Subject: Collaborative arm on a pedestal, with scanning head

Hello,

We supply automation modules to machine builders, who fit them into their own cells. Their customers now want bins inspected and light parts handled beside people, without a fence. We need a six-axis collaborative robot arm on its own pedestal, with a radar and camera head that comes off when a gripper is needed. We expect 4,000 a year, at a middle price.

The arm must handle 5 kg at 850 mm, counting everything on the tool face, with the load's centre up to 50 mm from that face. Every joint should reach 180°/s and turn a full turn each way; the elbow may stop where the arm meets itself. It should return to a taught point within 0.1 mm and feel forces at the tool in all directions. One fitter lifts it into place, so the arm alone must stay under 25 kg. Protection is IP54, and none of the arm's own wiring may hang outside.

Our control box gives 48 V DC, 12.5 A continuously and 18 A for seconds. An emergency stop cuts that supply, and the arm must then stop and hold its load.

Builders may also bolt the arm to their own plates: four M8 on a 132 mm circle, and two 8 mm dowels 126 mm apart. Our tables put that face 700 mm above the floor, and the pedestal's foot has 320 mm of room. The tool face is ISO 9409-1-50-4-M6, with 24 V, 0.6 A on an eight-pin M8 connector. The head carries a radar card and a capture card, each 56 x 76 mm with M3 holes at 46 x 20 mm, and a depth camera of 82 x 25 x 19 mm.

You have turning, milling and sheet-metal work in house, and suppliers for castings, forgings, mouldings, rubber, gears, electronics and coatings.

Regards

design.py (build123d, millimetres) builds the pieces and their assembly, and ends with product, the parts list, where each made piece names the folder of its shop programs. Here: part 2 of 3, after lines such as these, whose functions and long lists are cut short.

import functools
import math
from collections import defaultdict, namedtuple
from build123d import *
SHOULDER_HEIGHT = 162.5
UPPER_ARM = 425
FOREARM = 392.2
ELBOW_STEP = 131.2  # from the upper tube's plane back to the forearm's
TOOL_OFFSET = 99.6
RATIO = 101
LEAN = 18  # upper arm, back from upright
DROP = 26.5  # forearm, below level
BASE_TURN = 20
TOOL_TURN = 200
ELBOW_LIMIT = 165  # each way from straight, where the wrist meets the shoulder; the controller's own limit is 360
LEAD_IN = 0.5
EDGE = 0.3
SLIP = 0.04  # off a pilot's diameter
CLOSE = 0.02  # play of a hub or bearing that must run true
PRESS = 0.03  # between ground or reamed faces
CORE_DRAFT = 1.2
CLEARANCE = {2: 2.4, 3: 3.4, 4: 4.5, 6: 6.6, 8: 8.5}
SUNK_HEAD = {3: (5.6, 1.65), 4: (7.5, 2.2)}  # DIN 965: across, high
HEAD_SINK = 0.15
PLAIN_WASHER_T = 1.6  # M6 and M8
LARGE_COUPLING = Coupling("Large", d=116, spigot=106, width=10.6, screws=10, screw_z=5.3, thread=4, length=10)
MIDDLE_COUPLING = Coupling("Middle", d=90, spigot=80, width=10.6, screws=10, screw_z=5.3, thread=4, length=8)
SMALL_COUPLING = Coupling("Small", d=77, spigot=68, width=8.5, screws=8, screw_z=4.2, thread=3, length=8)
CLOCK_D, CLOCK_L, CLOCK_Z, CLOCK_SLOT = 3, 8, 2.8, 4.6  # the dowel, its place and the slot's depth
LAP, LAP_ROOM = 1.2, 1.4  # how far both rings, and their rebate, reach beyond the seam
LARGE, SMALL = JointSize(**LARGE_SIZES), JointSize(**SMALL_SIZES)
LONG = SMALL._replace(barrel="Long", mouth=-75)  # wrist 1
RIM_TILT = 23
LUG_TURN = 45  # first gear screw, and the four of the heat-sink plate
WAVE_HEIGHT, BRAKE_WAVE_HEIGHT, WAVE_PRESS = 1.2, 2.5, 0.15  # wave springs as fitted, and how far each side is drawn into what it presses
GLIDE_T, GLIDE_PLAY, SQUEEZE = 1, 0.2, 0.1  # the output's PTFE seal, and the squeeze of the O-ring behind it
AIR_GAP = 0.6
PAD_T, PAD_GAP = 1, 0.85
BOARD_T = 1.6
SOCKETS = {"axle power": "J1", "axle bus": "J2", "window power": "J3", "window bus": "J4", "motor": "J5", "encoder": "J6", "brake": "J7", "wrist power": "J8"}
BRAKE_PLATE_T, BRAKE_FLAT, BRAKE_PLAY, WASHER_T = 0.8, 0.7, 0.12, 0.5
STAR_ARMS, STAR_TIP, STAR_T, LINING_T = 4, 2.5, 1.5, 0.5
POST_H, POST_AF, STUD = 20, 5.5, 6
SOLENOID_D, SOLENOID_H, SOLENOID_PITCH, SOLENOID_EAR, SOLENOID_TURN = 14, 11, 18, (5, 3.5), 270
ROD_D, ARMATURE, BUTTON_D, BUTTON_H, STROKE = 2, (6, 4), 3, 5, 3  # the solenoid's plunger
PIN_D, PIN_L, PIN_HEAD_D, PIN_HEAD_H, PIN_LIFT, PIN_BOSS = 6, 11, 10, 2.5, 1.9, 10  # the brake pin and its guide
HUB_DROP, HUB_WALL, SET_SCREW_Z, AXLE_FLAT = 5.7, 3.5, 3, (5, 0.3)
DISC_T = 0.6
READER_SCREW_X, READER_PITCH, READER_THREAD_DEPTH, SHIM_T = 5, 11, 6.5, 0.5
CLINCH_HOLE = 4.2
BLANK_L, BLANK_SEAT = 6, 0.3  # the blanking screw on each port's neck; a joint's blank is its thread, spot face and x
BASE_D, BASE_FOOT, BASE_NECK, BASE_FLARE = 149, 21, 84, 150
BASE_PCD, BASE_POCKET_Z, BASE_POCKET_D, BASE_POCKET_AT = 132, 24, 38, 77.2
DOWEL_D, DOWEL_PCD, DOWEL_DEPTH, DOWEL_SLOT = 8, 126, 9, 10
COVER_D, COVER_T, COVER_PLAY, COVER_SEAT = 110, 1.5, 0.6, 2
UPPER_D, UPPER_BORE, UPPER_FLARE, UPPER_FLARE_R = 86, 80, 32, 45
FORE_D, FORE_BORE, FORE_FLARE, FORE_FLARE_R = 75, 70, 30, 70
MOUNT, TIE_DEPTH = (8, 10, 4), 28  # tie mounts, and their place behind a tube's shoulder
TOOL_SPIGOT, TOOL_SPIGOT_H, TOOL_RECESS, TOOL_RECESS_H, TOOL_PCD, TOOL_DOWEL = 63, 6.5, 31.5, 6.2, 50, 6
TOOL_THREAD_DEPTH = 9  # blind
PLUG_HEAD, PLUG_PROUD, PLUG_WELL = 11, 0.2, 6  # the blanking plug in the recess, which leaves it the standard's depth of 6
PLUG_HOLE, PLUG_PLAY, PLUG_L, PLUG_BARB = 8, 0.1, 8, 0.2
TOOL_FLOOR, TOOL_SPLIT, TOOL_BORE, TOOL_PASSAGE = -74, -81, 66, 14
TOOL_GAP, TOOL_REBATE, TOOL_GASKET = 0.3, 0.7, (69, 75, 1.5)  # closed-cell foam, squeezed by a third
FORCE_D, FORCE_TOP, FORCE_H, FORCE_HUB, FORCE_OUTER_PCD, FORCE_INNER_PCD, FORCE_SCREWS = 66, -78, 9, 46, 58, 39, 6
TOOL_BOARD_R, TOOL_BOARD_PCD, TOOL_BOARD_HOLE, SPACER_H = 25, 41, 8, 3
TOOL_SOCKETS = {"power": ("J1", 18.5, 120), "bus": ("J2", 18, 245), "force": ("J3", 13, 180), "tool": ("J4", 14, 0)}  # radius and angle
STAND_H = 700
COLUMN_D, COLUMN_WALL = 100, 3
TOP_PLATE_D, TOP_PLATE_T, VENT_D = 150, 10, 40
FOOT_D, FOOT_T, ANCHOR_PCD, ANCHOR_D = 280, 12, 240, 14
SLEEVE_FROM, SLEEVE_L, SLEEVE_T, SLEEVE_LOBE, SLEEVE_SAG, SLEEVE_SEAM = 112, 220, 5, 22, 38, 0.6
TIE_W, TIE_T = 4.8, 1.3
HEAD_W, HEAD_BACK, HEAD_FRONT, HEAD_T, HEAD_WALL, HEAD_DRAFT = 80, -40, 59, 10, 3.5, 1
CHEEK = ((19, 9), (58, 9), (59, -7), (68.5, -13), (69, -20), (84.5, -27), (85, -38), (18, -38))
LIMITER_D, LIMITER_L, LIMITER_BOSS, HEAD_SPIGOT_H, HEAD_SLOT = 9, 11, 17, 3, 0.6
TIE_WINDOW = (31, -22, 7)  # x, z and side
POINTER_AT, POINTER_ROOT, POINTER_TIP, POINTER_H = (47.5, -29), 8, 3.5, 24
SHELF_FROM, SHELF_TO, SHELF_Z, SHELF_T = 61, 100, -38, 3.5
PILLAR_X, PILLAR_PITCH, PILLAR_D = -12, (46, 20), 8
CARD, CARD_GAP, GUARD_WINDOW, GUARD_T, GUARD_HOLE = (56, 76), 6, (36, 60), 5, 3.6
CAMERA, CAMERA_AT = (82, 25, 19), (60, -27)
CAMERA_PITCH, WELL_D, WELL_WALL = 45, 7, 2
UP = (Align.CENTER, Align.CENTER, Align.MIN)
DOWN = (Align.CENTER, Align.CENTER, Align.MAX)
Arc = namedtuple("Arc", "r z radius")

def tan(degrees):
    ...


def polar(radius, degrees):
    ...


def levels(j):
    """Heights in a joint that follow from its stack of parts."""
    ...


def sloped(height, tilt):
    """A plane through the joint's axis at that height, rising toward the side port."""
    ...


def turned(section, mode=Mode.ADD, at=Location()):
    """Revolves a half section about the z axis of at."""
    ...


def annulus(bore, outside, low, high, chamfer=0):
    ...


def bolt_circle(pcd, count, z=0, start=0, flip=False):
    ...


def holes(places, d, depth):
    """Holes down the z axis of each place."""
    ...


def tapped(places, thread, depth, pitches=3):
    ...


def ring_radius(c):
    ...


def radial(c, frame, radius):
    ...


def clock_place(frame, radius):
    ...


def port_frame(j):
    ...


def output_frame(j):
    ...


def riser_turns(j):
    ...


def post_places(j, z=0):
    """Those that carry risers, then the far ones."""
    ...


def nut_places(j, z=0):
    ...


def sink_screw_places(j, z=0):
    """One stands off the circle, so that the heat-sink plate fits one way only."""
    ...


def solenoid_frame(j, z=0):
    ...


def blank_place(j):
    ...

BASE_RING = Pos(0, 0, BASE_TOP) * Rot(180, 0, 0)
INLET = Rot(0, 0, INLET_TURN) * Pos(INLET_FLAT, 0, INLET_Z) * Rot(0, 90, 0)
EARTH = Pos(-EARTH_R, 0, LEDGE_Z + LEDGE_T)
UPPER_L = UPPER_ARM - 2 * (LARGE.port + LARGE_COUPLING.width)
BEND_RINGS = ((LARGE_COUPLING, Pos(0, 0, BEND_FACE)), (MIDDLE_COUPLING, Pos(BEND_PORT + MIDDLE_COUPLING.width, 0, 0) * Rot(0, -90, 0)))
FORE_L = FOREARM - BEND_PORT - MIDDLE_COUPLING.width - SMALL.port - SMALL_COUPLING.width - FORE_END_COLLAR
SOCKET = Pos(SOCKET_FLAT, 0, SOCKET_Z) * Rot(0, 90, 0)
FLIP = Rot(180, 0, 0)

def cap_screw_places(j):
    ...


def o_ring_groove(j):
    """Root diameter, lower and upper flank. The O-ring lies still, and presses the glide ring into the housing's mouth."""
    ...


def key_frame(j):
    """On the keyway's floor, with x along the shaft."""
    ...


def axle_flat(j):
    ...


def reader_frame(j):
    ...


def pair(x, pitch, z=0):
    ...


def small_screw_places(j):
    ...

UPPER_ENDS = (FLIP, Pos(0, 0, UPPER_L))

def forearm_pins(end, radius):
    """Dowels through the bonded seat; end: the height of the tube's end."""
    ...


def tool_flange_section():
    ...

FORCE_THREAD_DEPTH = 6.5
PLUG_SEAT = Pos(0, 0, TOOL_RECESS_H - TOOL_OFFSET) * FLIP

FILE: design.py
def make_tool_flange():
    with BuildPart() as flange:
        turned(tool_flange_section())
        tapped(bolt_circle(TOOL_PCD, 4, -TOOL_OFFSET, 45, flip=True), 6, TOOL_THREAD_DEPTH, 1.5)
        with Locations(*bolt_circle(TOOL_PCD, 4, -TOOL_OFFSET, 45)):
            Cone(3 + LEAD_IN, 2, 1 + LEAD_IN, align=UP, mode=Mode.SUBTRACT)
        holes(bolt_circle(TOOL_PCD, 1, -TOOL_OFFSET, flip=True), TOOL_DOWEL, TOOL_RECESS_H)
        tapped(bolt_circle(FORCE_INNER_PCD, FORCE_SCREWS, FORCE_TOP - FORCE_H, 30), 3, FORCE_THREAD_DEPTH)
        with Locations(PLUG_SEAT):
            CounterSinkHole(PLUG_HOLE / 2, PLUG_HEAD / 2, counter_sink_angle=90)
    return flange.part


def make_tool_gasket():
    """Shuts the force sensor's room; it is so soft that the sensor hardly feels it."""
    with BuildPart() as gasket:
        turned(annulus(*TOOL_GASKET[:2], 0, TOOL_GASKET[2]))
    return gasket.part


# ---------------------------------------------------------------- Pedestal, sleeve, sensor head

def make_foot_plate():
    with BuildPart() as plate:
        Cylinder(FOOT_D / 2, FOOT_T, align=UP)
        Hole(VENT_D / 2)
        holes(bolt_circle(ANCHOR_PCD, 4, FOOT_T, 45), ANCHOR_D, FOOT_T)
    return plate.part


COLUMN_L = STAND_H - FOOT_T - TOP_PLATE_T


def make_column():
    with BuildPart() as column:
        Cylinder(COLUMN_D / 2, COLUMN_L, align=UP)
        Hole(COLUMN_D / 2 - COLUMN_WALL)
    return column.part


def make_top_plate():
    with BuildPart() as plate:
        Cylinder(TOP_PLATE_D / 2, TOP_PLATE_T, align=UP)
        Hole(VENT_D / 2)
        holes(bolt_circle(BASE_PCD, 4, TOP_PLATE_T, 45), 8, TOP_PLATE_T)
        holes(bolt_circle(DOWEL_PCD, 2, TOP_PLATE_T), DOWEL_D - PRESS, TOP_PLATE_T)
    return plate.part


SLEEVE_FLANK = math.degrees(math.asin((FORE_D / 2 - SLEEVE_LOBE) / SLEEVE_SAG))


def sleeve_outline(grow):
    """Round the forearm and the cables that hang under it."""
    tube, lobe = FORE_D / 2 + grow, SLEEVE_LOBE + grow
    (ax, ay), (bx, by) = polar(tube, -SLEEVE_FLANK), polar(lobe, -SLEEVE_FLANK)
    with BuildSketch() as outline:
        with BuildLine():
            ThreePointArc((ax, ay), (0, tube), (-ax, ay))
            Line((-ax, ay), (-bx, by - SLEEVE_SAG))
            ThreePointArc((-bx, by - SLEEVE_SAG), (0, -lobe - SLEEVE_SAG), (bx, by - SLEEVE_SAG))
            Line((bx, by - SLEEVE_SAG), (ax, ay))
        make_face()
    return outline.sketch


def make_sleeve():
    outer, inner = sleeve_outline(SLEEVE_T), sleeve_outline(0)
    with BuildPart() as sleeve:
        extrude(outer, SLEEVE_L)
        extrude(inner, SLEEVE_L, mode=Mode.SUBTRACT)
        with Locations((0, -SLEEVE_SAG - SLEEVE_LOBE, 0)):
            Box(SLEEVE_SEAM, 3 * SLEEVE_T, SLEEVE_L, align=UP, mode=Mode.SUBTRACT)
    return sleeve.part


def pillar_places(z):
    return [Pos(PILLAR_X, 0, z) * p for p in GridLocations(*PILLAR_PITCH, 2, 2).local_locations]


def camera_screw_places(z):
    return [Pos(CAMERA_AT[0] + side * CAMERA_PITCH / 2, CAMERA_AT[1], z) for side in (-1, 1)]


def camera_well(low, d, mode=Mode.ADD):
    """Leads the key through the deck to the camera's inner screw."""
    with Locations(camera_screw_places(low)[0]):
        Cone(d / 2, d / 2 - low * tan(HEAD_DRAFT), -low, align=UP, mode=mode)


def dowel_pocket():
    holes(bolt_circle(TOOL_PCD, 1, 0, TOOL_TURN), TOOL_DOWEL - 0.4, TOOL_RECESS_H)


def head_block(back, front, top, inset=0, corner=0):
    """A drafted block that stands on the bracket's parting."""
    with BuildPart() as block:
        with BuildSketch(Plane.XY.offset(SHELF_Z)) as plan:
            with Locations(((back + front) / 2, 0)):
                Rectangle(front - back - 2 * inset, HEAD_W - 2 * inset)
            if corner:
                fillet(plan.vertices(), corner - inset)
        extrude(amount=top - SHELF_Z, taper=HEAD_DRAFT)
    return block.part


@functools.cache
def bracket_outside():
    deck, shelf = head_block(HEAD_BACK, HEAD_FRONT, 0, corner=5), head_block(SHELF_FROM, SHELF_TO, SHELF_Z + SHELF_T, corner=3)
    flank, top, spigot = lambda z: HEAD_W / 2 - tan(HEAD_DRAFT) * (z - SHELF_Z), CHEEK[0][1], TOOL_RECESS / 2
    with BuildPart() as outside:
        with BuildSketch(Plane.XZ):
            Polygon(*CHEEK[::-1], align=None)
        extrude(amount=-HEAD_W / 2)
        with BuildSketch(Plane.YZ):
            Polygon((HEAD_W / 2 - 4.5, SHELF_Z), (HEAD_W / 2, SHELF_Z), (flank(top), top), (flank(top) - 3, top), align=None)
        extrude(amount=SHELF_TO, mode=Mode.INTERSECT)
        mirror(about=Plane.XZ)
        add([deck, shelf])
        with Locations(POINTER_AT):
            Cone(POINTER_ROOT / 2, POINTER_TIP / 2, POINTER_H, align=UP)  # for teaching the tool's frame
        camera_well(SHELF_Z + SHELF_T, WELL_D, Mode.SUBTRACT)
        dowel_pocket()
        turned([(spigot - 2.2, 0), (spigot + 0.4, 0), (spigot + 0.3, HEAD_SPIGOT_H), (spigot - 2, HEAD_SPIGOT_H)])
    return outside.part


@functools.cache
def bracket_moulding():
    outside, room = bracket_outside(), head_block(HEAD_BACK, HEAD_FRONT, -HEAD_WALL, HEAD_WALL, 5)
    with BuildPart() as bracket:
        add(outside)
        add(room, mode=Mode.SUBTRACT)
        with BuildSketch(Plane.XY.offset(SHELF_Z)):
            with Locations((CHEEK[0][0], 0)):
                Rectangle(HEAD_W, 2 * HEAD_W, align=(Align.MAX, Align.CENTER))
            with Locations((HEAD_FRONT - 3, 0)):
                Rectangle(8, HEAD_W - 12)
        extrude(amount=-SHELF_Z - HEAD_T, taper=HEAD_DRAFT, mode=Mode.SUBTRACT)
        with Locations((TIE_WINDOW[0], 0, TIE_WINDOW[1])):
            Box(TIE_WINDOW[2], HEAD_W, TIE_WINDOW[2], mode=Mode.SUBTRACT)
        with Locations(*pillar_places(SHELF_Z)):
            Cone(PILLAR_D / 2, PILLAR_D / 2 + 0.4, -SHELF_Z - HEAD_WALL, align=UP)
            Cone(1.8, 1.4, -SHELF_Z - HEAD_WALL, align=UP, mode=Mode.SUBTRACT)
        with Locations(*bolt_circle(TOOL_PCD, 4, -LIMITER_L, TOOL_TURN + 45)):
            Cone(LIMITER_BOSS / 2, LIMITER_BOSS / 2 + 0.2, LIMITER_L - HEAD_WALL, align=UP)
            Cone(LIMITER_D / 2 - 0.2, LIMITER_D / 2 - 0.35, LIMITER_L, align=UP, mode=Mode.SUBTRACT)
        with Locations(*bolt_circle(TOOL_PCD, 1, -HEAD_T, TOOL_TURN)):
            Cone(4.8, 5, HEAD_T - HEAD_WALL, align=UP)
        with Locations((*POINTER_AT, -HEAD_WALL)):
            Cone(2, 1, POINTER_H / 3, align=UP, mode=Mode.SUBTRACT)
        camera_well(SHELF_Z, WELL_D + 2 * WELL_WALL)
        camera_well(SHELF_Z + SHELF_T, WELL_D, Mode.SUBTRACT)
        holes([p * FLIP for p in pillar_places(SHELF_Z)], 4, 6.5)
        dowel_pocket()
        holes(camera_screw_places(SHELF_Z + SHELF_T), CLEARANCE[3], SHELF_T)
    return bracket.part


def make_sensor_bracket():
    """Its spigot and dowel slot fit ISO 9409-1-50-4-M6."""
    moulding, spigot = bracket_moulding(), (TOOL_RECESS - SLIP) / 2
    with BuildPart() as bracket:
        add(moulding)
        holes(bolt_circle(TOOL_PCD, 4, 0, TOOL_TURN + 45), LIMITER_D - PRESS, LIMITER_L)
        turned([(spigot, 0), (spigot + 1, 0), (spigot + 1, HEAD_SPIGOT_H), (spigot - LEAD_IN, HEAD_SPIGOT_H), (spigot, HEAD_SPIGOT_H - LEAD_IN)], Mode.SUBTRACT)
        with BuildSketch():
            with PolarLocations(TOOL_PCD / 2, 1, TOOL_TURN):
                SlotCenterToCenter(HEAD_SLOT, TOOL_DOWEL + CLOSE)
        extrude(amount=-TOOL_RECESS_H, mode=Mode.SUBTRACT)
    return bracket.part


def make_radar_guard():
    with BuildPart() as guard:
        with BuildSketch():
            with Locations((PILLAR_X, 0)):
                RectangleRounded(*CARD, 4)
                RectangleRounded(*GUARD_WINDOW, 4, mode=Mode.SUBTRACT)
        extrude(amount=GUARD_T)
        holes(pillar_places(GUARD_T), GUARD_HOLE, GUARD_T)
    return guard.part



def make_flexspline(j):
    z, cup, under = levels(j), j.teeth_d / 2 - 0.7, j.seat - j.brim
    with BuildPart() as hat:
        turned([(cup, z.spline + 1), (cup + 0.7, z.spline + 1), (cup + 0.7, z.race - 1), (cup + 0.4, z.race), (cup + 0.4, j.seat - 1.5), (j.spline_d / 2 + 1, j.seat - 1.5),
                (j.spline_d / 2 + 1, under), ((j.gear_d - SLIP) / 2, under), ((j.gear_d - SLIP) / 2, j.seat, LEAD_IN), (j.spline_d / 2 + 1, j.seat),
                (j.spline_d / 2 + 1, j.seat - 1), (cup, j.seat - 1)])
        holes(bolt_circle(j.gear_pcd, j.gear_screws, j.seat, LUG_TURN), CLEARANCE[j.thread], j.brim)
    return hat.part


def make_main_bearing_outer(j):
    with BuildPart() as ring:
        turned(annulus(j.spline_d + 2, j.gear_d - SLIP, levels(j).race, j.seat - j.brim, EDGE))
        holes(bolt_circle(j.gear_pcd, j.gear_screws, j.seat - j.brim, LUG_TURN), CLEARANCE[j.thread], j.race)
    return ring.part


def make_main_bearing_inner(j):
    with BuildPart() as ring:
        turned(annulus(j.teeth_d + 4, j.spline_d + 1.9, levels(j).race - 1, j.seat - j.brim - 0.5, EDGE))
    return ring.part


def make_circular_spline(j):
    z = levels(j)
    with BuildPart() as ring:
        turned(annulus(j.teeth_d + 0.2, j.spline_d, z.spline, z.spline + j.spline_w, EDGE))
        holes(bolt_circle(j.spline_pcd, j.gear_screws, z.spline + j.spline_w), j.thread, j.spline_w)
    return ring.part


def puller_places(j):
    return bolt_circle((j.cam_bore + 0.8 * j.teeth_d) / 2, 2, levels(j).spline + 1.5, 90, flip=True)


def make_wave_generator(j):
    """Keyed, and held against the shaft's shoulder by the front bearing's inner ring."""
    z, major, (width, _, depth) = levels(j), j.teeth_d / 2 - 0.8, j.key
    with BuildPart() as cam:
        with BuildSketch(Plane.XY.offset(z.spline + 1.5)):
            Ellipse(major, major - j.teeth_d / RATIO)
        extrude(amount=j.spline_w - 1.5 - EDGE)
        with Locations((0, 0, z.spline + 1.5)):
            Cylinder(j.cam_bore / 2 + 4, j.spline_w + 0.5, align=UP)
            Cylinder(j.front[0] / 2 + 0.15 * (j.front[1] - j.front[0]), 1.5, align=DOWN)
        turned(annulus(1.55 * major, 1.8 * major, z.spline, z.spline + 2.5), Mode.SUBTRACT)  # between the races of its thin bearing
        Hole(j.cam_bore / 2, 2 * j.r)
        Box(j.cam_bore / 2 + width - depth + 0.2, width, 4 * j.r, align=(Align.MIN, Align.CENTER, Align.CENTER), mode=Mode.SUBTRACT)
        holes(puller_places(j), 2.5, 4)
    return cam.part


def make_key(j):
    with BuildPart() as key:
        with BuildSketch():
            SlotOverall(j.key[1], j.key[0])
        extrude(amount=j.key[0])
    return key.part


def make_stator(j):
    with BuildPart() as stack:
        turned(annulus(j.stator_bore, j.stator_d, 0, j.stack))
        with PolarLocations(j.stator_bore / 2, 18, 10):
            Box(2.4, 1.2, j.stack, align=UP, mode=Mode.SUBTRACT)
    return stack.part


def make_windings(j):
    with BuildPart() as windings:
        for low in (-j.winding, j.stack):
            turned(annulus(j.stator_bore + 2.6, j.stator_d - 2 * j.stator_rim, low, low + j.winding, 1))
        with Locations((0, 0, -j.winding), (0, 0, j.stack + j.winding)):
            with PolarLocations((j.stator_bore + j.stator_d) / 4, 18, 10):
                Box(12, 1, j.winding, mode=Mode.SUBTRACT)
    return windings.part


def make_rotor(j):
    outer = j.stator_bore / 2 - AIR_GAP
    with BuildPart() as rotor:
        turned(annulus(j.rotor_bore, 2 * outer, -j.magnet_over, j.stack + j.magnet_over))
        with PolarLocations(outer, 16, 10):
            Box(4, 0.5, 4 * j.stack, mode=Mode.SUBTRACT)
    return rotor.part


def make_ring(bore, outside, high, chamfer=0):
    with BuildPart() as ring:
        turned(annulus(bore, outside, 0, high, chamfer))
    return ring.part


def make_bearing_inner(size):
    bore, outside, width = size
    land, groove = bore / 2 + 0.16 * (outside - bore), 0.05 * (outside - bore)
    with BuildPart() as ring:
        turned([(bore / 2, 0, EDGE), (land, 0), (land, 0.3 * width), (land - groove, 0.4 * width), (land - groove, 0.6 * width), (land, 0.7 * width),
                (land, width), (bore / 2, width, EDGE)])
    return ring.part


def make_bearing_outer(size):
    bore, outside, width = size
    lip, groove, race = bore / 2 + 0.16 * (outside - bore) + 0.03, 0.05 * (outside - bore), outside / 2 - 0.16 * (outside - bore)
    with BuildPart() as ring:
        turned([(lip, 0.3), (race, 0.3), (race, 0), (outside / 2, 0, EDGE), (outside / 2, width, EDGE), (race, width), (race, width - 0.3), (lip, width - 0.3),
                (lip, 0.7 * width), (lip - groove, 0.6 * width), (lip - groove, 0.4 * width), (lip, 0.3 * width)])
    return ring.part


def make_shaft_seal(j):
    shaft, bore, width = j.seal[0] / 2, j.seal[1] / 2 + 0.1, j.seal[2]  # DIN 3760 A, with its press allowance
    with BuildPart() as seal:
        turned([(shaft, 1), (shaft + 1.2, 0.5), (shaft + 1.6, width - 1.2), (bore - 1.2, width - 1.2), (bore - 1.2, 0), (bore, 0), (bore, width, EDGE), (shaft + 0.5, width)])
    return seal.part


def make_o_ring(bore, cord):
    with BuildPart() as ring:
        Torus((bore + cord) / 2, cord / 2)
    return ring.part


def make_glide_ring(j):
    _, low, high = o_ring_groove(j)
    with BuildPart() as ring:
        Cylinder(j.mouth_bore / 2, high - low - GLIDE_PLAY)
        Hole(j.mouth_bore / 2 - GLIDE_T)
    return ring.part


def make_wave_washer(bore, outside, thickness, height=WAVE_HEIGHT, turns=1):
    """One wavy ring, or several that stand crest to crest."""
    rise = (height + WAVE_PRESS) / turns
    swing = (rise + WAVE_PRESS - thickness) / 2
    with BuildPart() as washer:
        for k in range(turns):
            middle, inset = k * rise + swing - WAVE_PRESS, 0.1 * (k % 2)
            rims = [Edge.make_spline([(*polar(d / 2, turn), middle + polar(swing, 3 * turn + 180 * k + 90)[0]) for turn in range(0, 360, 10)], periodic=True)
                    for d in (bore + inset, outside - inset)]
            extrude(Face.make_surface_from_curves(*rims), amount=thickness, dir=(0, 0, 1))
    return washer.part


def make_circlip(j):
    groove, thickness = j.clip
    with BuildPart() as clip:
        with BuildSketch():
            with Locations((-0.5, 0)):
                Circle(groove / 2 + 2)
            with Locations((groove / 2 + 1, 0)):
                RectangleRounded(5, 10, 1.5)
            Circle(groove / 2, mode=Mode.SUBTRACT)
            with Locations((groove / 2, 0)):
                Rectangle(10, 2.5, mode=Mode.SUBTRACT)
        extrude(amount=thickness)
        holes(pair(groove / 2 + 1.6, 6, thickness), 1.7, thickness)
    return clip.part


def make_clinch_nut():
    with BuildPart() as nut:
        turned([(1.5, -0.9), (CLINCH_HOLE / 2, -0.9), (CLINCH_HOLE / 2, 0), (3.15, 0), (3.15, 1.5), (1.5, 1.5)])
    return nut.part


def make_tie_mount():
    """Stands on z = 0, in a bore along y."""
    width, length, high = MOUNT
    with BuildPart() as mount:
        Box(width, length, high, align=UP)
        with Locations((0, 0, FORE_BORE / 2)):
            Cylinder(FORE_BORE / 2, length, rotation=(90, 0, 0), mode=Mode.INTERSECT)
        with Locations((0, 0, high / 2)):
            Box(width, 3.4, 1.6, mode=Mode.SUBTRACT)
    return mount.part


def make_encoder_reader():
    disc = SHIM_T - HUB_DROP + DISC_T / 2
    with BuildPart() as fork:
        with Locations((3.85, 0, 0)):
            Box(12.3, READER_PITCH + 5, 7.1, align=DOWN)
        chamfer(fork.edges().filter_by(Axis.Z), 2)
        with Locations((-2, 0, disc)):
            Box(6, 20, 2, mode=Mode.SUBTRACT)
        holes(pair(READER_SCREW_X, READER_PITCH), 2, READER_THREAD_DEPTH)
    return fork.part


# The solenoid hangs from z = 0. It is switched on: its plunger is down, and the brake free.
ARMATURE_Z = 2 - SOLENOID_H


def make_solenoid():
    rod, room, tail, top = ROD_D / 2 + 0.03, ARMATURE[0] / 2 + 0.05, BUTTON_D / 2 + 0.03, ARMATURE_Z + ARMATURE[1] + STROKE
    with BuildPart() as case:
        turned([(rod, -SOLENOID_H), (SOLENOID_D / 2, -SOLENOID_H, LEAD_IN), (SOLENOID_D / 2, 0), (tail, 0), (tail, top), (room, top), (room, ARMATURE_Z), (rod, ARMATURE_Z)])
        with BuildSketch():  # the ears keep the screws out of the coil's room
            SlotCenterToCenter(SOLENOID_PITCH, SOLENOID_EAR[0], rotation=90)
            Circle(SOLENOID_D / 2 - 1, mode=Mode.SUBTRACT)
        extrude(amount=-SOLENOID_EAR[1])
        holes(pair(0, SOLENOID_PITCH), 2, SOLENOID_EAR[1])
    return case.part


def make_plunger():
    """Its tail stands above the rear plate, where a finger frees the brake without power."""
    tip, radius, top = PIN_LIFT + PIN_HEAD_H - POST_H, ARMATURE[0] / 2, ARMATURE_Z + ARMATURE[1]
    with BuildPart() as plunger:
        turned([(0, tip), (ROD_D / 2, tip, 0.2), (ROD_D / 2, ARMATURE_Z), (radius, ARMATURE_Z), (radius, top), (BUTTON_D / 2, top), (BUTTON_D / 2, BUTTON_H, EDGE), (0, BUTTON_H)])
    return plunger.part


def make_post(high):
    with BuildPart() as post:
        with BuildSketch():
            RegularPolygon(POST_AF / 2, 6, major_radius=False, rotation=30)
        extrude(amount=high)
        Cylinder(1.5, STUD, align=DOWN)
        holes([Pos(0, 0, high)], 3, 7)
    return post.part


def hex_socket(across, top, depth):
    with BuildSketch(Plane.XY.offset(top)) as key:
        RegularPolygon(across / 2, 6, major_radius=False)
    extrude(key.sketch, -depth, mode=Mode.SUBTRACT)


def make_cap_screw(d, length):
    head, key = {2: (3.8, 1.5), 3: (5.5, 2.5), 4: (7, 3), 6: (10, 5), 8: (13, 6)}[d]  # ISO 4762
    with BuildPart() as screw:
        turned([(0, -length), (d / 2, -length, 0.12 * d), (d / 2, 0), (head / 2, 0), (head / 2, d, 0.1 * d), (0, d)])
        hex_socket(key, d, 0.55 * d)
    return screw.part


def make_sunk_screw(d, length):
    head, high = SUNK_HEAD[d]
    with BuildPart() as screw:
        turned([(0, -length), (d / 2, -length, 0.1 * d), (d / 2, -high), (head / 2, (head - d) / 2 - high), (head / 2, 0), (0, 0)])
        hex_socket({3: 2.3, 4: 3.3}[d], 0, 0.4 * d)  # Torx
    return screw.part


def make_button_screw(length):
    with BuildPart() as screw:
        turned([(0, -length), (1.5, -length, 0.35), (1.5, 0), (2.85, 0), (2.85, 0.25), Arc(1.25, 1.65, -3), (0, 1.65)])  # ISO 7380 M3
        hex_socket(2, 1.65, 1.2)
    return screw.part


def make_set_screw():
    with BuildPart() as screw:
        turned([(0, -3), (1.5, -3, LEAD_IN), (1.5, 0), (0, 0)])
        hex_socket(1.5, 0, 1.2)
    return screw.part


def make_insert():
    with BuildPart() as insert:
        turned(annulus(3, 4, -6, 0))
    return insert.part


def make_dowel(d, length):
    with BuildPart() as pin:
        turned([(0, 0), (d / 2, 0, min(d / 10, LEAD_IN)), (d / 2, length, min(d / 10, LEAD_IN)), (0, length)])
    return pin.part


def make_panel_connector(thread, tail, inside, pins):
    """IEC 61076-2 round connector, screwed in from the front by the thread on its tail."""
    with BuildPart() as shell:
        with BuildSketch():
            RegularPolygon(tail / 2 + 1, 6, major_radius=False)
        extrude(amount=2.5)
        Cylinder(thread / 2, thread + 1, align=UP)
        Cylinder(tail / 2, inside, align=DOWN)
        holes([Pos(0, 0, thread + 1)], 0.72 * thread, 5)
        with Locations(*bolt_circle(0.45 * thread, pins, thread - 4)):
            Cylinder(0.04 * thread, 4, align=UP)
    return shell.part


def make_blanking_plug():
    """Its barb snaps behind the recess's floor, and holds its rim in the countersink."""
    head, shank, barb, well = PLUG_HEAD / 2, (PLUG_HOLE - PLUG_PLAY) / 2, PLUG_HOLE / 2 + PLUG_BARB, PLUG_WELL / 2
    back = PLUG_SEAT.position.Z - (FORCE_TOP - FORCE_H)
    with BuildPart() as plug:
        turned([(0, -2), (well, -2), (well, -PLUG_L), (shank - EDGE, -PLUG_L), (barb, back), (shank, back), (shank, shank - head), (head, 0), (head, PLUG_PROUD),
                (well, PLUG_PROUD), (well - LEAD_IN, -LEAD_IN), (0, -LEAD_IN)])
    return plug.part


def make_force_sensor():
    with BuildPart() as sensor:
        turned([(5, -FORCE_H), (FORCE_HUB / 2, -FORCE_H, EDGE), (FORCE_HUB / 2, -5.5), (FORCE_HUB / 2 + 2, -5.5), (FORCE_HUB / 2 + 2, 1.2 - FORCE_H),
                (FORCE_D / 2, 1.2 - FORCE_H, EDGE), (FORCE_D / 2, 0, EDGE), (FORCE_HUB / 2 + 2, 0), (FORCE_HUB / 2 + 2, -4), (5, -4)])
        holes(bolt_circle(FORCE_OUTER_PCD, FORCE_SCREWS, 0, 30), 3, 7)
        holes(bolt_circle(FORCE_INNER_PCD, FORCE_SCREWS, 0, 30), CLEARANCE[3], FORCE_H)
    return sensor.part


def make_tool_board():
    with BuildPart() as board:
        Cylinder(TOOL_BOARD_R, BOARD_T, align=UP)
        Hole(TOOL_BOARD_HOLE / 2)
        holes(bolt_circle(TOOL_BOARD_PCD, 3, BOARD_T, 60), 3.2, BOARD_T)
    return board.part


def make_sensor_card(sockets=()):
    """A card on the bracket's pillars; sockets: (x, y, length, width, height)."""
    with BuildPart() as card:
        with Locations((PILLAR_X, 0, 0)):
            Box(*CARD, BOARD_T, align=DOWN)
        holes(pillar_places(0), CLEARANCE[3], BOARD_T)
        for x, y, *size in sockets:
            with Locations((x, y, 0)):
                Box(*size, align=UP)
    return card.part


def make_block(length, width, high):
    with BuildPart() as block:
        Box(length, width, high, align=UP)
        fillet(block.edges().filter_by(Axis.Z), 1.5)
    return block.part


def make_depth_camera():
    with BuildPart() as camera:
        with BuildSketch():
            with Locations(CAMERA_AT):
                RectangleRounded(*CAMERA[:2], 7)
        extrude(amount=-CAMERA[2])
        fillet(camera.faces().sort_by(Axis.Z)[0].edges(), 3)
        holes(camera_screw_places(0), 3, 5.5)
        holes([Pos(CAMERA_AT[0] + x, CAMERA_AT[1], 0.6 - CAMERA[2]) for x in (-28, -8, 12, 28)], 9, 1)  # lenses
    return camera.part


def round_outline(d):
    with BuildSketch() as outline:
        Circle(d / 2)
    return outline.sketch


def make_cable_tie(d=None, tail=0, droop=10):
    """Round a tube of diameter d, or round the sleeve; its head stands at +y, and its tail curves through so many degrees."""
    inner, outer = [round_outline(d + 2 * t) if d else sleeve_outline(SLEEVE_T + t) for t in (0, TIE_T)]
    top = d / 2 if d else FORE_D / 2 + SLEEVE_T
    with BuildPart() as tie:
        extrude(outer, TIE_W)
        with Locations((0, top + 2.5, TIE_W / 2)):
            Box(7, 6, TIE_W)
        if tail:
            with BuildSketch(Plane((0, top + 2.5, TIE_W / 2), x_dir=(1, 0, 0), z_dir=(0, 1, 0))):
                Rectangle(TIE_T, TIE_W - 0.6)
            revolve(axis=Axis((0, top + 2.5, TIE_W / 2 + tail / math.radians(droop)), (1, 0, 0)), revolution_arc=droop)
        extrude(inner, TIE_W, mode=Mode.SUBTRACT)
    return tie.part


# ---------------------------------------------------------------- Where everything stands

def seated(j, ring):
    """The frame of a joint whose output flange sits in that coupling ring."""
    return ring * output_frame(j).inverse()


BASE_AT = Pos(0, 0, STAND_H) * Rot(0, 0, BASE_TURN)
AXIS_1 = Pos(0, 0, STAND_H + SHOULDER_HEIGHT) * Rot(0, 0, -90)
AXIS_2 = seated(LARGE, AXIS_1 * port_frame(LARGE)) * Rot(0, 0, -LEAN)
UPPER_AT = AXIS_2 * port_frame(LARGE) * FLIP
AXIS_3 = AXIS_2 * Pos(UPPER_ARM, 0, 0) * Rot(0, 0, 180)
BEND_AT = AXIS_3 * Pos(0, 0, -ELBOW_STEP) * Rot(0, 0, LEAN + DROP - 90) * FLIP
FORE_AT = BEND_AT * BEND_RINGS[1][1] * FLIP
AXIS_4 = BEND_AT * Pos(FOREARM, 0, 0) * Rot(0, 0, 180)
AXIS_5 = AXIS_4 * Rot(0, 0, DROP) * output_frame(LONG) * port_frame(SMALL).inverse()
AXIS_6 = AXIS_5 * Rot(0, 0, 90) * output_frame(SMALL) * port_frame(SMALL).inverse()
TOOL_AT = AXIS_6 * Rot(0, 0, TOOL_TURN)
HEAD_AT = AXIS_6 * Pos(0, 0, -TOOL_OFFSET)
SLEEVE_AT = BEND_AT * Pos(SLEEVE_FROM, 0, 0) * Rot(0, 90, 0)
# Frame, bore and where the wires are tied: within a finger's reach of each mouth
TUBES = {"Upper tube": (UPPER_AT, UPPER_BORE, (TIE_DEPTH, UPPER_L - TIE_DEPTH)), "Forearm tube": (FORE_AT, FORE_BORE, (TIE_DEPTH, FORE_L - TIE_DEPTH))}
BASE_MOUNT = BASE_AT * Pos(0, 24, COVER_SEAT)

LINKS = ("base", "shoulder link", "upper arm", "forearm", "wrist 1 link", "wrist 2 link", "tool")
Module = namedtuple("Module", "name size at ring housing output")
MODULES = (Module("base", LARGE, AXIS_1, BASE_AT * BASE_RING, "shoulder link", "base"),
           Module("shoulder", LARGE, AXIS_2, AXIS_1 * port_frame(LARGE), "upper arm", "shoulder link"),
           Module("elbow", LARGE, AXIS_3, BEND_AT * BEND_RINGS[0][1], "upper arm", "forearm"),
           Module("wrist 1", LONG, AXIS_4, AXIS_5 * port_frame(SMALL), "forearm", "wrist 1 link"),
           Module("wrist 2", SMALL, AXIS_5, AXIS_6 * port_frame(SMALL), "wrist 1 link", "wrist 2 link"),
           Module("wrist 3", SMALL, AXIS_6, TOOL_AT * output_frame(SMALL), "wrist 2 link", "tool"))

places, bodies = defaultdict(list), defaultdict(list, {link: [] for link in LINKS})
joins, joints, couples, followers, stops, springs, drives, order = [], [], [], [], [], [], [], []


def fit(piece, body, frame, *local):
    """Places copies of a piece on a body, and gives their names."""
    first = len(places[piece])
    places[piece] += [frame * place for place in local or [Location()]]
    names = [f"{piece}-{k + 1}" for k in range(first, len(places[piece]))]
    bodies[body] += names
    return names


def point(frame, x=0, y=0, z=0):
    return [round(v, 3) for v in (frame * Pos(x, y, z)).position]


def way(frame, x=0, y=0, z=1):
    return [round(v, 6) for v in ((frame * Pos(x, y, z)).position - frame.position).normalized()]


def put(names, direction=(0, 0, 1), travel=130):
    return {"put": names, "from": list(direction), "travel": travel}


def join(first, second, how):
    joins.extend([a, b, how] for a in first for b in second)

def on_wall(radius, height, turn=0, draft=0):
    """A tie mount's place in a bore."""
    c, s = polar(1, draft)
    return Rot(0, 0, turn) * Plane((radius, 0, height), x_dir=(0, -1, 0), z_dir=(-c, 0, s)).location


def mount_places(piece):
    frame, bore, stations = TUBES[piece]
    return [frame * on_wall(bore / 2, z) for z in stations]


def window_mount(m):
    j = m.size
    return m.at * on_wall(j.r - j.wall + tan(CORE_DRAFT) * (j.tie_z - j.seat - j.bulkhead), j.tie_z, -3, CORE_DRAFT)


def plate_mount_places(m):
    """On the rear plate, one for each pair; a joint's plate ties are their radius, angle and skew."""
    j = m.size
    return [m.at * Rot(0, 0, turn) * Pos(radius, 0, levels(j).plate + j.rear_t) * Rot(0, 0, skew - 90) for radius, turn, skew in j.plate_ties]


TOOL_MOUNT = TOOL_AT * on_wall(TOOL_BORE / 2, TOOL_FLOOR + 11, 300)


def clock_dowel(c, body, ring, spigot):
    """Presses a coupling's dowel into its spigot; gives the step."""
    place = clock_place(ring, ring_radius(c) - EDGE - CLOCK_L)
    dowel = fit("Dowel 3x8", body, place)
    join(dowel, spigot, "press")
    return put(dowel, way(place), 20)


def build_joint(m):
    """Places one joint's pieces, with their joins, axes and steps."""
    j, z, at, size = m.size, levels(m.size), m.at, m.size.name
    out, rear, front = seated(j, m.ring), way(at), way(at, z=-1)
    rotor_body, pin_body, plunger_body, star_body = [f"{m.name} {part}" for part in ("rotor", "brake pin", "brake plunger", "brake star")]
    fixed = lambda piece, *local: fit(piece, m.housing, at, *local)
    spinning = lambda piece, *local: fit(piece, rotor_body, at, *local)
    driven = lambda piece, *local: fit(piece, m.output, out, *local)
    on_axle = lambda piece, *local: fit(piece, m.output, at, *local)
    level = lambda height: Pos(0, 0, height)
    reader_screws, solenoid_screws = [[level(z.plate) * p for p in group] for group in small_screw_places(j)]

    housing, mount = fixed(f"{j.barrel} housing"), fit("Tie mount", m.housing, window_mount(m))
    seal, blank = fixed(f"{size} shaft seal", level(j.seat)), fixed(f"Screw M{j.blank[0]}x{BLANK_L}", blank_place(j))
    stator, windings = fixed(f"{size} stator", level(j.stack_z)), fixed(f"{size} windings", level(j.stack_z))
    shaft, magnets, key = spinning(f"{size} rotor shaft"), spinning(f"{size} rotor", level(j.stack_z)), spinning(f"{size} key", key_frame(j))
    rear_inner, rear_outer = spinning(f"{size} rear bearing inner ring", level(j.rear_z)), fixed(f"{size} rear bearing outer ring", level(j.rear_z))
    sink, sink_screws = fixed(f"{size} heat-sink plate"), fixed("Button screw M3x8", *sink_screw_places(j, j.sink_z + j.sink_t))
    flexspline, outer = fixed(f"{size} flexspline"), fixed(f"{size} main bearing outer ring")
    spline, inner, cam = driven(f"{size} circular spline"), driven(f"{size} main bearing inner ring"), spinning(f"{size} wave generator")
    gear_screws = fixed(f"Screw M{j.thread}x{j.gear_screw}", *bolt_circle(j.gear_pcd, j.gear_screws, z.race, LUG_TURN, flip=True))
    front_inner = spinning(f"{size} front bearing inner ring", level(z.spline - j.front[2]))
    front_outer = driven(f"{size} front bearing outer ring", level(z.spline - j.front[2]))
    flange, axle, preload = driven(f"{j.barrel} output flange"), on_axle(f"{size} cable axle"), driven(f"{size} bearing wave washer", level(z.preload))
    o_ring, glide_ring = driven(f"{size} O-ring", level(z.o_ring)), driven(f"{size} glide ring", level(z.o_ring))
    flange_screws = driven(f"Screw M{j.thread}x{j.output_screw}", *bolt_circle(j.spline_pcd, j.gear_screws, z.spline - j.web, flip=True))
    pad, board = fixed(f"{size} thermal pad", level(j.board_z - PAD_GAP)), fixed(f"{size} drive board", level(j.board_z))
    posts = fixed("Post M3x20", *post_places(j, z.board))
    carrier, ring = spinning(f"{size} ring carrier"), spinning(f"{size} motor encoder ring", level(z.ring))
    under, over = [spinning(f"{size} brake plate", level(height)) for height in (z.brake, z.spring - BRAKE_PLATE_T)]
    star = fit(f"{size} brake star", star_body, at, level(z.star))  # caught by the pin, it slips between its plates
    linings = fit(f"{size} brake lining", star_body, at, level(z.star - LINING_T), level(z.star + STAR_T))
    brake_spring = spinning(f"{size} brake wave spring", level(z.spring))
    washer, clip = spinning(f"{size} support washer", level(z.clip - WASHER_T)), spinning(f"{size} circlip", level(z.clip))
    hub, disc = on_axle(f"{size} encoder hub", level(z.hub)), on_axle(f"{size} encoder disc", level(z.hub))
    axle_inner, axle_outer = on_axle(f"{size} axle bearing inner ring", level(z.plate)), fixed(f"{size} axle bearing outer ring", level(z.plate))
    set_screw = on_axle("Set screw M3x3", axle_flat(j) * level(3))
    plate, guide = fixed(f"{size} rear plate", level(z.plate)), fixed(f"{size} wire guide", level(z.plate + j.rear_t))
    plate_mounts = fit("Tie mount", m.housing, Location(), *plate_mount_places(m))
    nuts = fixed("Clinch nut M3", *[p * FLIP for p in nut_places(j, z.plate)]) if j.far_posts else []
    brake_at, pin_at = solenoid_frame(j, z.plate), solenoid_frame(j, z.board)
    solenoid, plunger = fixed("Brake solenoid", brake_at), fit("Brake plunger", plunger_body, at, brake_at)
    pin, pin_spring = fit("Brake pin", pin_body, at, pin_at * level(PIN_LIFT)), fixed("Brake pin spring", pin_at)
    shim, reader = [fixed(piece, level(z.plate - SHIM_T) * reader_frame(j)) for piece in ("Reader shim", "Encoder reader")]
    tops, count = post_places(j, z.plate + j.rear_t), len(riser_turns(j))
    risers = fixed(f"Post M3x{j.riser}", *tops[:count]) + (fixed("Button screw M3x8", *tops[count:]) if j.far_posts else [])

    # Axle and disc are bonded in centring fixtures; the pad is self-adhesive.
    # The rear bearing locates the rotor: it is bonded against its seat's floor, and the wave washer holds it there with more than the gear's thrust.
    for a, b, how in ((seal, housing, "press"), (stator + mount, housing, "glue"), (magnets, shaft, "glue"), (rear_inner + front_inner + key, shaft, "press"),
                      (rear_outer + pad, sink, "glue"), (axle, flange, "glue"), (linings, star, "glue"), (disc, hub, "glue"), (axle_inner, hub, "press"),
                      (nuts, plate, "press"), (guide + plate_mounts, plate, "glue"), (shim, reader, "glue"), (ring, carrier, "glue")):
        join(a, b, how)
    group = lambda name, first, *steps: {"group": f"{m.name} {name}", "steps": [{"put": first}, *[step for step in steps if step["put"]]]}
    built = lambda name: [f"@{m.name} {name}"]
    order.extend([
        group("rotor set", shaft, put(magnets, front), put(key, way(at, 1, 0, 0), 30), put(rear_inner + rear_outer, rear), put(sink, rear)),
        group("output set", flange, clock_dowel(j.coupling, m.output, m.ring, flange), put(axle, rear), put(o_ring, rear, 150),
              {"put": glide_ring, "in_place": "opened"}, put(preload, rear, 150)),
        group("ring set", carrier, put(ring, front, 20)),
        group("star set", star, put(linings[:1], front, 20), put(linings[1:], rear, 20)),
        group("hub set", hub, put(disc, front, 20), put(axle_inner + axle_outer, rear, 20)),
        group("reader set", reader, put(shim, rear, 20)),
        group("plate set", plate, put(nuts, front, 20), put(solenoid + plunger, front, 30), put(fixed("Screw M2x6", *solenoid_screws), rear, 20), put(plate_mounts, rear, 20)),
        # The rotor set slides in on a mandrel through its bore, which keeps the magnets off the stator.
        group("joint", housing, {"put": mount, "path": [[2 * v for v in way(window_mount(m))], [60 * v for v in rear]]}, put(blank, rear, 30),
              put(seal, front), put(stator + windings, rear), put(built("rotor set"), rear), put(sink_screws, rear),
              put(flexspline + outer + inner + spline + cam, front), put(gear_screws, front), put(front_inner + front_outer, front),
              put(built("output set"), front, 150), put(flange_screws, front),
              *[put(names, rear) for names in (pad, board, pin_spring, pin, built("ring set"), under, built("star set"), over, brake_spring, washer, clip, built("hub set"))],
              put(set_screw, way(at, -1, 0, 0), 60), put(posts, rear), put(built("plate set"), rear), put(risers, rear),
              put(built("reader set"), way(at * reader_frame(j), 1, 0, 0), 50), put(fixed("Screw M2x8", *reader_screws), rear), put(guide, rear))])

    inboard, outboard = sorted((m.housing, m.output), key=LINKS.index)
    bend = 90 + LEAN + DROP
    travel = [-ELBOW_LIMIT - bend, ELBOW_LIMIT - bend] if m.name == "elbow" else [-360, 360]
    axis, stroke = {"at": point(at), "axis": rear}, {"type": "slide", "on": m.housing, "axis": rear, "range": [0, STROKE]}
    joints.extend([{"name": m.name, "type": "hinge", "on": inboard, "moves": outboard, "range": travel, **axis},
                   {"name": rotor_body, "type": "hinge", "on": m.housing, "moves": rotor_body, **axis},
                   {"name": star_body, "type": "hinge", "on": rotor_body, "moves": star_body, "holds_by": over + linings[1:], **axis},
                   {"name": plunger_body, "moves": plunger_body, "at": point(at * brake_at), **stroke},
                   {"name": pin_body, "moves": pin_body, "at": point(at * pin_at), "after": {plunger_body: STROKE}, **stroke}])
    couples.append({"follows": rotor_body, "drive": m.name, "ratio": RATIO if inboard == m.housing else -RATIO, "between": cam + (spline if inboard == m.housing else flexspline),
                    "unit": True})
    followers.append({"joint": pin_body, "between": pin + plunger, "toward": 1})
    stops.extend({"joint": plunger_body, "at": end, "between": plunger + solenoid} for end in (0, STROKE))
    springs.append({"copy": pin_spring[0], "from": [m.housing, point(at * pin_at)], "to": [pin_body, point(at * pin_at, z=PIN_LIFT)]})
    drives.append({"joint": m.name, "by": stator + magnets, "rated": j.rated, "peak": j.peak, "speed": 180, "brake": True})


def couple(c, body, ring):
    """Screws a spigot into its ring, and covers screws and seam."""
    for place in radial(c, ring, ring_radius(c) - HEAD_SINK):
        order.append(put(fit(f"Coupling screw M{c.thread}x{c.length}", body, place), way(place), 14))
    order.append({"put": fit(f"{c.name} slide ring", body, ring, Pos(0, 0, -LAP) * Rot(0, 0, 180)), "in_place": "wound"})
    flat_ring = "White flat ring" if ring is MODULES[4].ring else f"{c.name} flat ring"
    order.append({"put": fit(flat_ring, body, ring, Pos(0, 0, -LAP)), "in_place": "opened"})  # a closed ring, stretched over the housing and slid back onto its seat


def with_mounts(piece, body):
    """The steps that bond the tie mounts into a tube."""
    tube, mounts = fit(piece, body, TUBES[piece][0]), fit("Tie mount", body, Location(), *mount_places(piece))
    join(mounts, tube, "glue")
    return [{"put": tube}, *[{"put": [name], "path": [[2 * v for v in way(place)], [UPPER_ARM * v for v in way(place, 0, 1, 0)]]} for name, place in zip(mounts, mount_places(piece))]]


def build_tubes():
    steps = with_mounts("Upper tube", "upper arm")
    order.append({"group": "upper tube", "steps": steps + [clock_dowel(LARGE_COUPLING, "upper arm", UPPER_AT * end, steps[0]["put"]) for end in UPPER_ENDS]})
    steps, wrist = with_mounts("Forearm tube", "forearm"), AXIS_4 * port_frame(SMALL)
    tube, end = steps[0]["put"], fit("Forearm end", "forearm", wrist)
    join(end, tube, "glue")
    steps.append(put(end, way(FORE_AT)))
    for place in forearm_pins(FORE_L, FORE_D / 2 - CLOCK_L):
        pin = fit("Dowel 3x8", "forearm", FORE_AT, place)
        join(pin, end, "press")
        steps.append(put(pin, way(FORE_AT * place), 20))
    order.append({"group": "forearm tube", "steps": [*steps, clock_dowel(MIDDLE_COUPLING, "forearm", FORE_AT * FLIP, tube), clock_dowel(SMALL_COUPLING, "forearm", wrist, end)]})


def build_arm():
    up = (0, 0, 1)
    foot, column = fit("Foot plate", "base", Rot(0, 0, BASE_TURN)), fit("Column", "base", Pos(0, 0, FOOT_T))
    top = fit("Top plate", "base", BASE_AT, Pos(0, 0, -TOP_PLATE_T))
    dowels = fit("Dowel 8x16", "base", BASE_AT, *bolt_circle(DOWEL_PCD, 2, -8))
    join(foot + top, column, "weld")  # MIG fillets
    join(dowels, top, "press")
    plinth, cover = fit("Base", "base", BASE_AT), fit("Base cover", "base", BASE_AT, Pos(0, 0, COVER_SEAT - COVER_T))
    join(cover, plinth, "glue")  # bedded in sealant
    mount = fit("Tie mount", "base", BASE_MOUNT)
    join(mount, cover, "glue")
    order.extend([{"put": foot}, put(column), put(top), put(dowels),
                  {"group": "closed base", "steps": [{"put": plinth}, put(cover, (0, 0, -1), 20), put(mount)]}, put(["@closed base"]),
                  put(fit("Supply connector", "base", BASE_AT, INLET), way(BASE_AT * INLET), 40),
                  put(fit("Earth washer", "base", BASE_AT, EARTH)), put(fit("Screw M4x8", "base", BASE_AT, EARTH * Pos(0, 0, WASHER_T))),
                  put(fit("Washer M8", "base", BASE_AT, *bolt_circle(BASE_PCD, 4, BASE_POCKET_Z, 45))),
                  put(fit("Screw M8x35", "base", BASE_AT, *bolt_circle(BASE_PCD, 4, BASE_POCKET_Z + PLAIN_WASHER_T, 45)))])
    for m in MODULES:
        build_joint(m)
    build_tubes()
    base, shoulder, elbow, wrist_1, wrist_2, wrist_3 = MODULES

    order.append(put(["@base joint"], up))
    couple(LARGE_COUPLING, "base", base.ring)
    order.append(put(["@shoulder joint"], way(AXIS_2)))
    couple(LARGE_COUPLING, "shoulder link", shoulder.ring)
    order.append(put(["@upper tube"], way(UPPER_AT)))
    couple(LARGE_COUPLING, "upper arm", AXIS_2 * port_frame(LARGE))
    order.append(put(["@elbow joint"], way(UPPER_AT)))
    couple(LARGE_COUPLING, "upper arm", AXIS_3 * port_frame(LARGE))

    order.append(put(fit("Elbow bend", "forearm", BEND_AT), way(BEND_AT)))
    couple(LARGE_COUPLING, "forearm", elbow.ring)
    order.append(put(["@forearm tube"], way(FORE_AT)))
    couple(MIDDLE_COUPLING, "forearm", BEND_AT * BEND_RINGS[1][1])
    order.append(put(["@wrist 1 joint"], way(FORE_AT)))
    couple(SMALL_COUPLING, "forearm", AXIS_4 * port_frame(SMALL))
    order.append(put(["@wrist 2 joint"], way(wrist_1.ring)))
    couple(SMALL_COUPLING, "wrist 1 link", wrist_1.ring)
    order.append(put(["@wrist 3 joint"], way(wrist_2.ring)))
    couple(SMALL_COUPLING, "wrist 2 link", wrist_2.ring)

    tool = lambda piece, *local: put(fit(piece, "tool", TOOL_AT, *local), up, 60)
    mount, plug = fit("Tie mount", "tool", TOOL_MOUNT), fit("Blanking plug", "tool", TOOL_AT, PLUG_SEAT)
    join(mount, ["Tool housing-1"], "glue")
    join(plug, ["Tool flange-1"], "snap")
    order.extend([{"group": "tool end", "steps": [
        {"put": fit("Tool flange", "tool", TOOL_AT)}, put(plug, way(TOOL_AT * PLUG_SEAT), 20), tool("Force sensor", Pos(0, 0, FORCE_TOP)),
        tool("Screw M3x10", *bolt_circle(FORCE_INNER_PCD, FORCE_SCREWS, FORCE_TOP - 4, 30)), tool("Tool gasket", Pos(0, 0, TOOL_SPLIT - TOOL_GAP)), tool("Tool housing"),
        {"put": mount, "path": [[2 * v for v in way(TOOL_MOUNT)], [0, 0, 40]]},
        tool("Screw M3x10", *bolt_circle(FORCE_OUTER_PCD, FORCE_SCREWS, TOOL_FLOOR, 30)), tool("Spacer 3", *bolt_circle(TOOL_BOARD_PCD, 3, TOOL_FLOOR, 60)),
        tool("Tool board", Pos(0, 0, TOOL_FLOOR + SPACER_H)), tool("Button screw M3x8", *bolt_circle(TOOL_BOARD_PCD, 3, TOOL_FLOOR + SPACER_H + BOARD_T, 60)),
        put(fit("Tool connector", "tool", TOOL_AT, SOCKET), way(TOOL_AT * SOCKET), 30)]}, put(["@tool end"], way(wrist_3.ring))])
    couple(SMALL_COUPLING, "tool", wrist_3.ring)

    for m in MODULES:
        j = m.size
        for piece, local in ((f"{j.name} cap gasket", [sloped(j.rim, RIM_TILT).location]), (f"{j.name} cap", []), ("Screw M3x8", cap_screw_places(j))):
            order.append(put(fit(piece, m.housing, m.at, *local), way(m.at), 60))


def build_head():
    """The user's radar and camera, sleeve and ties."""
    down, card_z = (0, 0, -1), SHELF_Z - BOARD_T - CARD_GAP
    head = lambda piece, *local: fit(piece, "tool", HEAD_AT, *local)
    dowel = head("Dowel 6x12", *bolt_circle(TOOL_PCD, 1, TOOL_RECESS_H - 12, TOOL_TURN))
    bracket, inserts = head("Sensor bracket"), head("Insert M3x6", *[p * FLIP for p in pillar_places(SHELF_Z)])
    card, terminal = head("Capture card", Pos(0, 0, SHELF_Z)), head("Power terminal", Pos(-26, -32.5, SHELF_Z))
    limiters = head("Compression limiter", *bolt_circle(TOOL_PCD, 4, -LIMITER_L, TOOL_TURN + 45))
    bolts = bolt_circle(TOOL_PCD, 4, -LIMITER_L, TOOL_TURN + 45, flip=True)
    join(terminal, card, "solder")
    join(inserts + limiters, bracket, "press")  # knurled, and set hot
    order.extend([{"group": "bracket set", "steps": [{"put": bracket}, put(inserts, down, 30), put(limiters, down, 50)]},
                  put(dowel, down, 30), put(["@bracket set"], down, 60),
                  put(head("Washer M6", *bolts), down, 80), put(head("Screw M6x20", *[p * Pos(0, 0, PLAIN_WASHER_T) for p in bolts]), down, 80),
                  put(head("Depth camera", Pos(0, 0, SHELF_Z)), down, 30),
                  {"put": head("Screw M3x8", *camera_screw_places(SHELF_Z + SHELF_T)), "path": [[0, 0, 55], [0, -60, 0]]},
                  put(card + terminal, down, 60), put(head("Spacer 6", *pillar_places(card_z)), down, 40), put(head("Radar card", Pos(0, 0, card_z)), down, 40),
                  put(head("Radar guard", Pos(0, 0, card_z - BOARD_T - GUARD_T)), down, 40),
                  put(head("Screw M3x20", *[p * FLIP for p in pillar_places(card_z - BOARD_T - GUARD_T)]), down, 40)])
    sleeve = fit("Sleeve", "forearm", SLEEVE_AT)
    order.append({"put": sleeve, "in_place": "wound"})
    for tie, on in ((fit("Sleeve tie", "forearm", SLEEVE_AT, Pos(0, 0, 196)), sleeve),
                    (fit("Long sleeve tie", "forearm", SLEEVE_AT, Pos(0, 0, 168)), sleeve),
                    (fit("Forearm tie", "forearm", SLEEVE_AT, Pos(0, 0, -TIE_W) * Rot(0, 0, -15)), ["Forearm tube-1"]),
                    (fit("Upper arm tie", "upper arm", UPPER_AT, Pos(0, 0, UPPER_FLARE) * Rot(0, 0, 180)), ["Upper tube-1"]),
                    (fit("Base tie", "base", BASE_AT, Pos(0, 0, BASE_NECK - 0.4) * Rot(0, 0, 200)), ["Base-1"])):
        join(tie, on, "tie")
        order.append({"put": tie, "in_place": "tied"})


# ---------------------------------------------------------------- Wiring inside the arm

MOTOR_WAY = {"Large": (43.5, 4.5, 26), "Small": (29, 4.5, 22)}  # where the motor's leads lie in the board's notch, and how high they arch: x, y, height
PAIRS = ("power", "bus")
BESIDE = {"power": -1.2, "bus": 1.8}  # where each pair lies in a tie or bore that both share
TRUNK = (("AWG16", 12.5), ("AWG16", 12), ("AWG16", 8), ("AWG20", 3.6), ("AWG24", 2.6), ("AWG24", 1.5), ("AWG24", 0.5))  # from the base out: power wire, amps
# Free lengths of the power pair and of the bus pair: from the inner plug, tie by tie, to the outer one
TRUNK_CUT = {"Base": ([37, 265, 29], [37, 265, 33]), "Shoulder": ([43, 240, 29], [55, 230, 33]),
             "Upper arm": ([43, 105, 222, 105, 43], [55, 105, 222, 105, 55]), "Forearm": ([25, 330, 207, 85, 39], [33, 320, 207, 85, 45]),
             "Wrist 1": ([18, 185, 39], [27, 185, 45]), "Wrist 2": ([18, 160, 39], [27, 155, 45]), "Wrist 3": ([18, 170, 80], [27, 170, 75])}
CUT = {"Earth": [85], "Large motor": [67], "Large encoder": [30], "Large brake": [19], "Small motor": [55], "Small encoder": [21], "Small brake": [15],
       "Tool connector": [13], "Force sensor": [23]}


def socket_point(m, name, height, inward=0, aside=0):
    return point(m.at, *polar(m.size.plug_r - inward, dict(m.size.plugs)[name] + aside), levels(m.size).board + height)


def copy_in(m, piece):
    return f"{m.size.name} {piece}-{MODULES.index(m) % 3 + 1}"


def on_board(m, name):
    return {"board": copy_in(m, "drive board"), "ref": SOCKETS[name]}


# One side of a pair's length: its end, the points from there to its tie, that tie, the points beyond it, and its pins and net for 48 V
Side = namedtuple("Side", "end branch hold onward pins plus", defaults=((1, 2), "+48V"))


def tied(place, aside=0, across=False):
    return {"tie": f"Tie mount-{places['Tie mount'].index(place) + 1}", "at": point(place, aside * (not across), aside * across, MOUNT[2] + 2),
            "along": way(place, across, not across, 0)}


def board_side(m, socket, after, branch, hold, onward):
    """An XT30 has its minus on pin 1."""
    end = on_board(m, socket) | {"after": after, "keyed": "each tied lead reaches only its own socket"}
    return Side(end, branch, hold | {"after": after}, onward, (2, 1) if m.size is LARGE and socket in ("axle power", "window power") else (1, 2),
                "LINK_48V" if socket == "wrist power" else "+48V")


def axle_side(m, pair, after):
    """From the board to the tie on the rear plate, then loose through the wire guide and down the cable axle."""
    j, z, mount = m.size, levels(m.size), plate_mount_places(m)[PAIRS.index(pair)]
    socket, turn = "wrist power" if (m.name, pair) == ("elbow", "power") else f"axle {pair}", j.plate_ties[PAIRS.index(pair)][1]
    top = z.plate + j.rear_t + MOUNT[2] + 2
    return board_side(m, socket, after, [], tied(mount),
                      [point(m.at, *polar(j.axle_bore, turn), top + 1), *[point(m.at, -BESIDE[pair], 0, height) for height in (z.hub, j.seat, z.spigot)]])


def window_side(m, pair, after):
    """From the board in an arch to the tie on the housing's wall, and out by the window under it."""
    j, socket = m.size, f"window {pair}"
    arch = j.tie_z + (10 if j is LARGE else 13) - levels(j).board
    return board_side(m, socket, after, [socket_point(m, socket, arch, 1, 6)], tied(window_mount(m), -BESIDE[pair]), [point(m.at, j.r - 4, BESIDE[pair] - 1, j.window[1] / 4)])


def inlet_leads(aside):
    inlet = BASE_AT * INLET
    return {"on": "Supply connector-1", "by": "lead", "at": point(inlet, 0, aside, -14), "out": way(inlet, z=-1), "row": way(inlet, 1, 0, 0), "pitch": 2.5}


def trunk(pair):
    """The power pair or the twisted bus pair, in seven lengths from the base's connector to the tool board.

    Through each joint the fine-stranded wires lie bare and loose, and are tied only at the two ends. Each length comes with its plugs on, and these pass
    axle and wire guide, power first. Shoulder and wrists are threaded, and the tubes tied, on the bench; the base's and the forearm's leads are drawn
    through their axle by a cord as the coupling is closed."""
    base, shoulder, elbow, wrist_1, wrist_2, wrist_3 = MODULES
    aside, bench = BESIDE[pair], lambda m: copy_in(m, "wire guide")
    upper, fore = [[tied(place, aside) for place in mount_places(tube)] for tube in TUBES]
    in_tool = lambda radius, turn, height: point(TOOL_AT, *polar(radius, turn), TOOL_FLOOR + height + aside)
    supply = Side(inlet_leads(-1.5 - aside), [], tied(BASE_MOUNT, aside), [point(BASE_AT, aside, 2, 35)])
    tool = Side({"board": "Tool board-1", "ref": TOOL_SOCKETS[pair][0]}, [in_tool(20, 340, 12), in_tool(8, 0, 10)], tied(TOOL_MOUNT, aside, across=True),
                [in_tool(22, 255, 12), in_tool(10, 235, 11)], plus="LINK_48V")
    lengths = (("Base", "Supply connector-1", supply, [], axle_side(base, pair, "@base joint")),
               ("Shoulder", bench(shoulder), window_side(base, pair, "@shoulder joint"), [], axle_side(shoulder, pair, bench(shoulder))),
               ("Upper arm", upper[-1]["tie"], window_side(shoulder, pair, "@upper tube"), upper, window_side(elbow, pair, "@elbow joint")),
               ("Forearm", fore[-1]["tie"], axle_side(elbow, pair, "@forearm tube"), [point(BEND_AT, 15, aside, -15), *fore], window_side(wrist_1, pair, "@wrist 1 joint")),
               ("Wrist 1", bench(wrist_1), axle_side(wrist_1, pair, bench(wrist_1)), [], window_side(wrist_2, pair, "@wrist 2 joint")),
               ("Wrist 2", bench(wrist_2), axle_side(wrist_2, pair, bench(wrist_2)), [], window_side(wrist_3, pair, "@wrist 3 joint")),
               ("Wrist 3", bench(wrist_3), axle_side(wrist_3, pair, bench(wrist_3)), [], tool))
    for (name, after, a, between, b), (size, amps) in zip(lengths, TRUNK):
        cut, holds = iter(TRUNK_CUT[name][PAIRS.index(pair)]), {}
        via = ["a", next(cut)]
        for station in (*a.branch, a.hold, *a.onward, *between, *b.onward[::-1], b.hold, *b.branch[::-1]):
            if isinstance(station, dict):
                holds[hold := f"t{len(holds) + 1}"] = station
                via += [hold, next(cut)]
            else:
                via.append(station)
        if pair == "power":
            run, cores = [*via, "b"], ((a.plus if a.plus == b.plus else f"{a.plus}>{b.plus}", f"{size} red", amps), ("GND", f"{size} black", amps))
        else:
            run, cores = {"via": [*via, "b"], "cover": "twisted"}, (("BUS_A", "AWG28 white", 0.05), ("BUS_B", "AWG28 black", 0.05))
        wires = [[net, f"a.{first}", f"b.{second}", f"{wire} flex PTFE", load] for (net, wire, load), first, second in zip(cores, a.pins, b.pins)]
        yield {"name": f"{name} {pair}", "after": after, "ends": {"a": a.end, "b": b.end}, "holds": holds, "runs": [run], "wires": wires}


def harness(name, after, a, points, b, wires, like=None):
    """One run from a to b."""
    return {"name": name, "after": after, "ends": {"a": a, "b": b}, "runs": [["a", *CUT[like or name], *points, "b"]], "wires": wires}


def earth_lead():
    screw = BASE_AT * EARTH
    ring = {"on": "Screw M4x8-1", "by": "ring M4", "at": point(screw, z=WASHER_T), "out": way(screw, 1, 0, 0), "row": way(screw)}
    return harness("Earth", "Screw M4x8-1", inlet_leads(3.5), [point(BASE_AT, -8, 32, 17), point(BASE_AT, -20, 6, 31)], ring, leads(("PE",), "green-yellow", "AWG16 PTFE", 0))


def leads(nets, colours, size, amps):
    gauge, skin = size.rsplit(" ", 1)
    return [[net, f"a.{k}", f"b.{k}", f"{gauge} {colour} {skin}", amps] for k, (net, colour) in enumerate(zip(nets, colours.split()), 1)]


def lead_end(copy, frame, pitch):
    """A unit's own leads leave along the frame's x."""
    return {"on": copy, "by": "lead", "at": point(frame), "out": way(frame, 1, 0, 0), "row": way(frame, 0, 1, 0), "pitch": pitch}
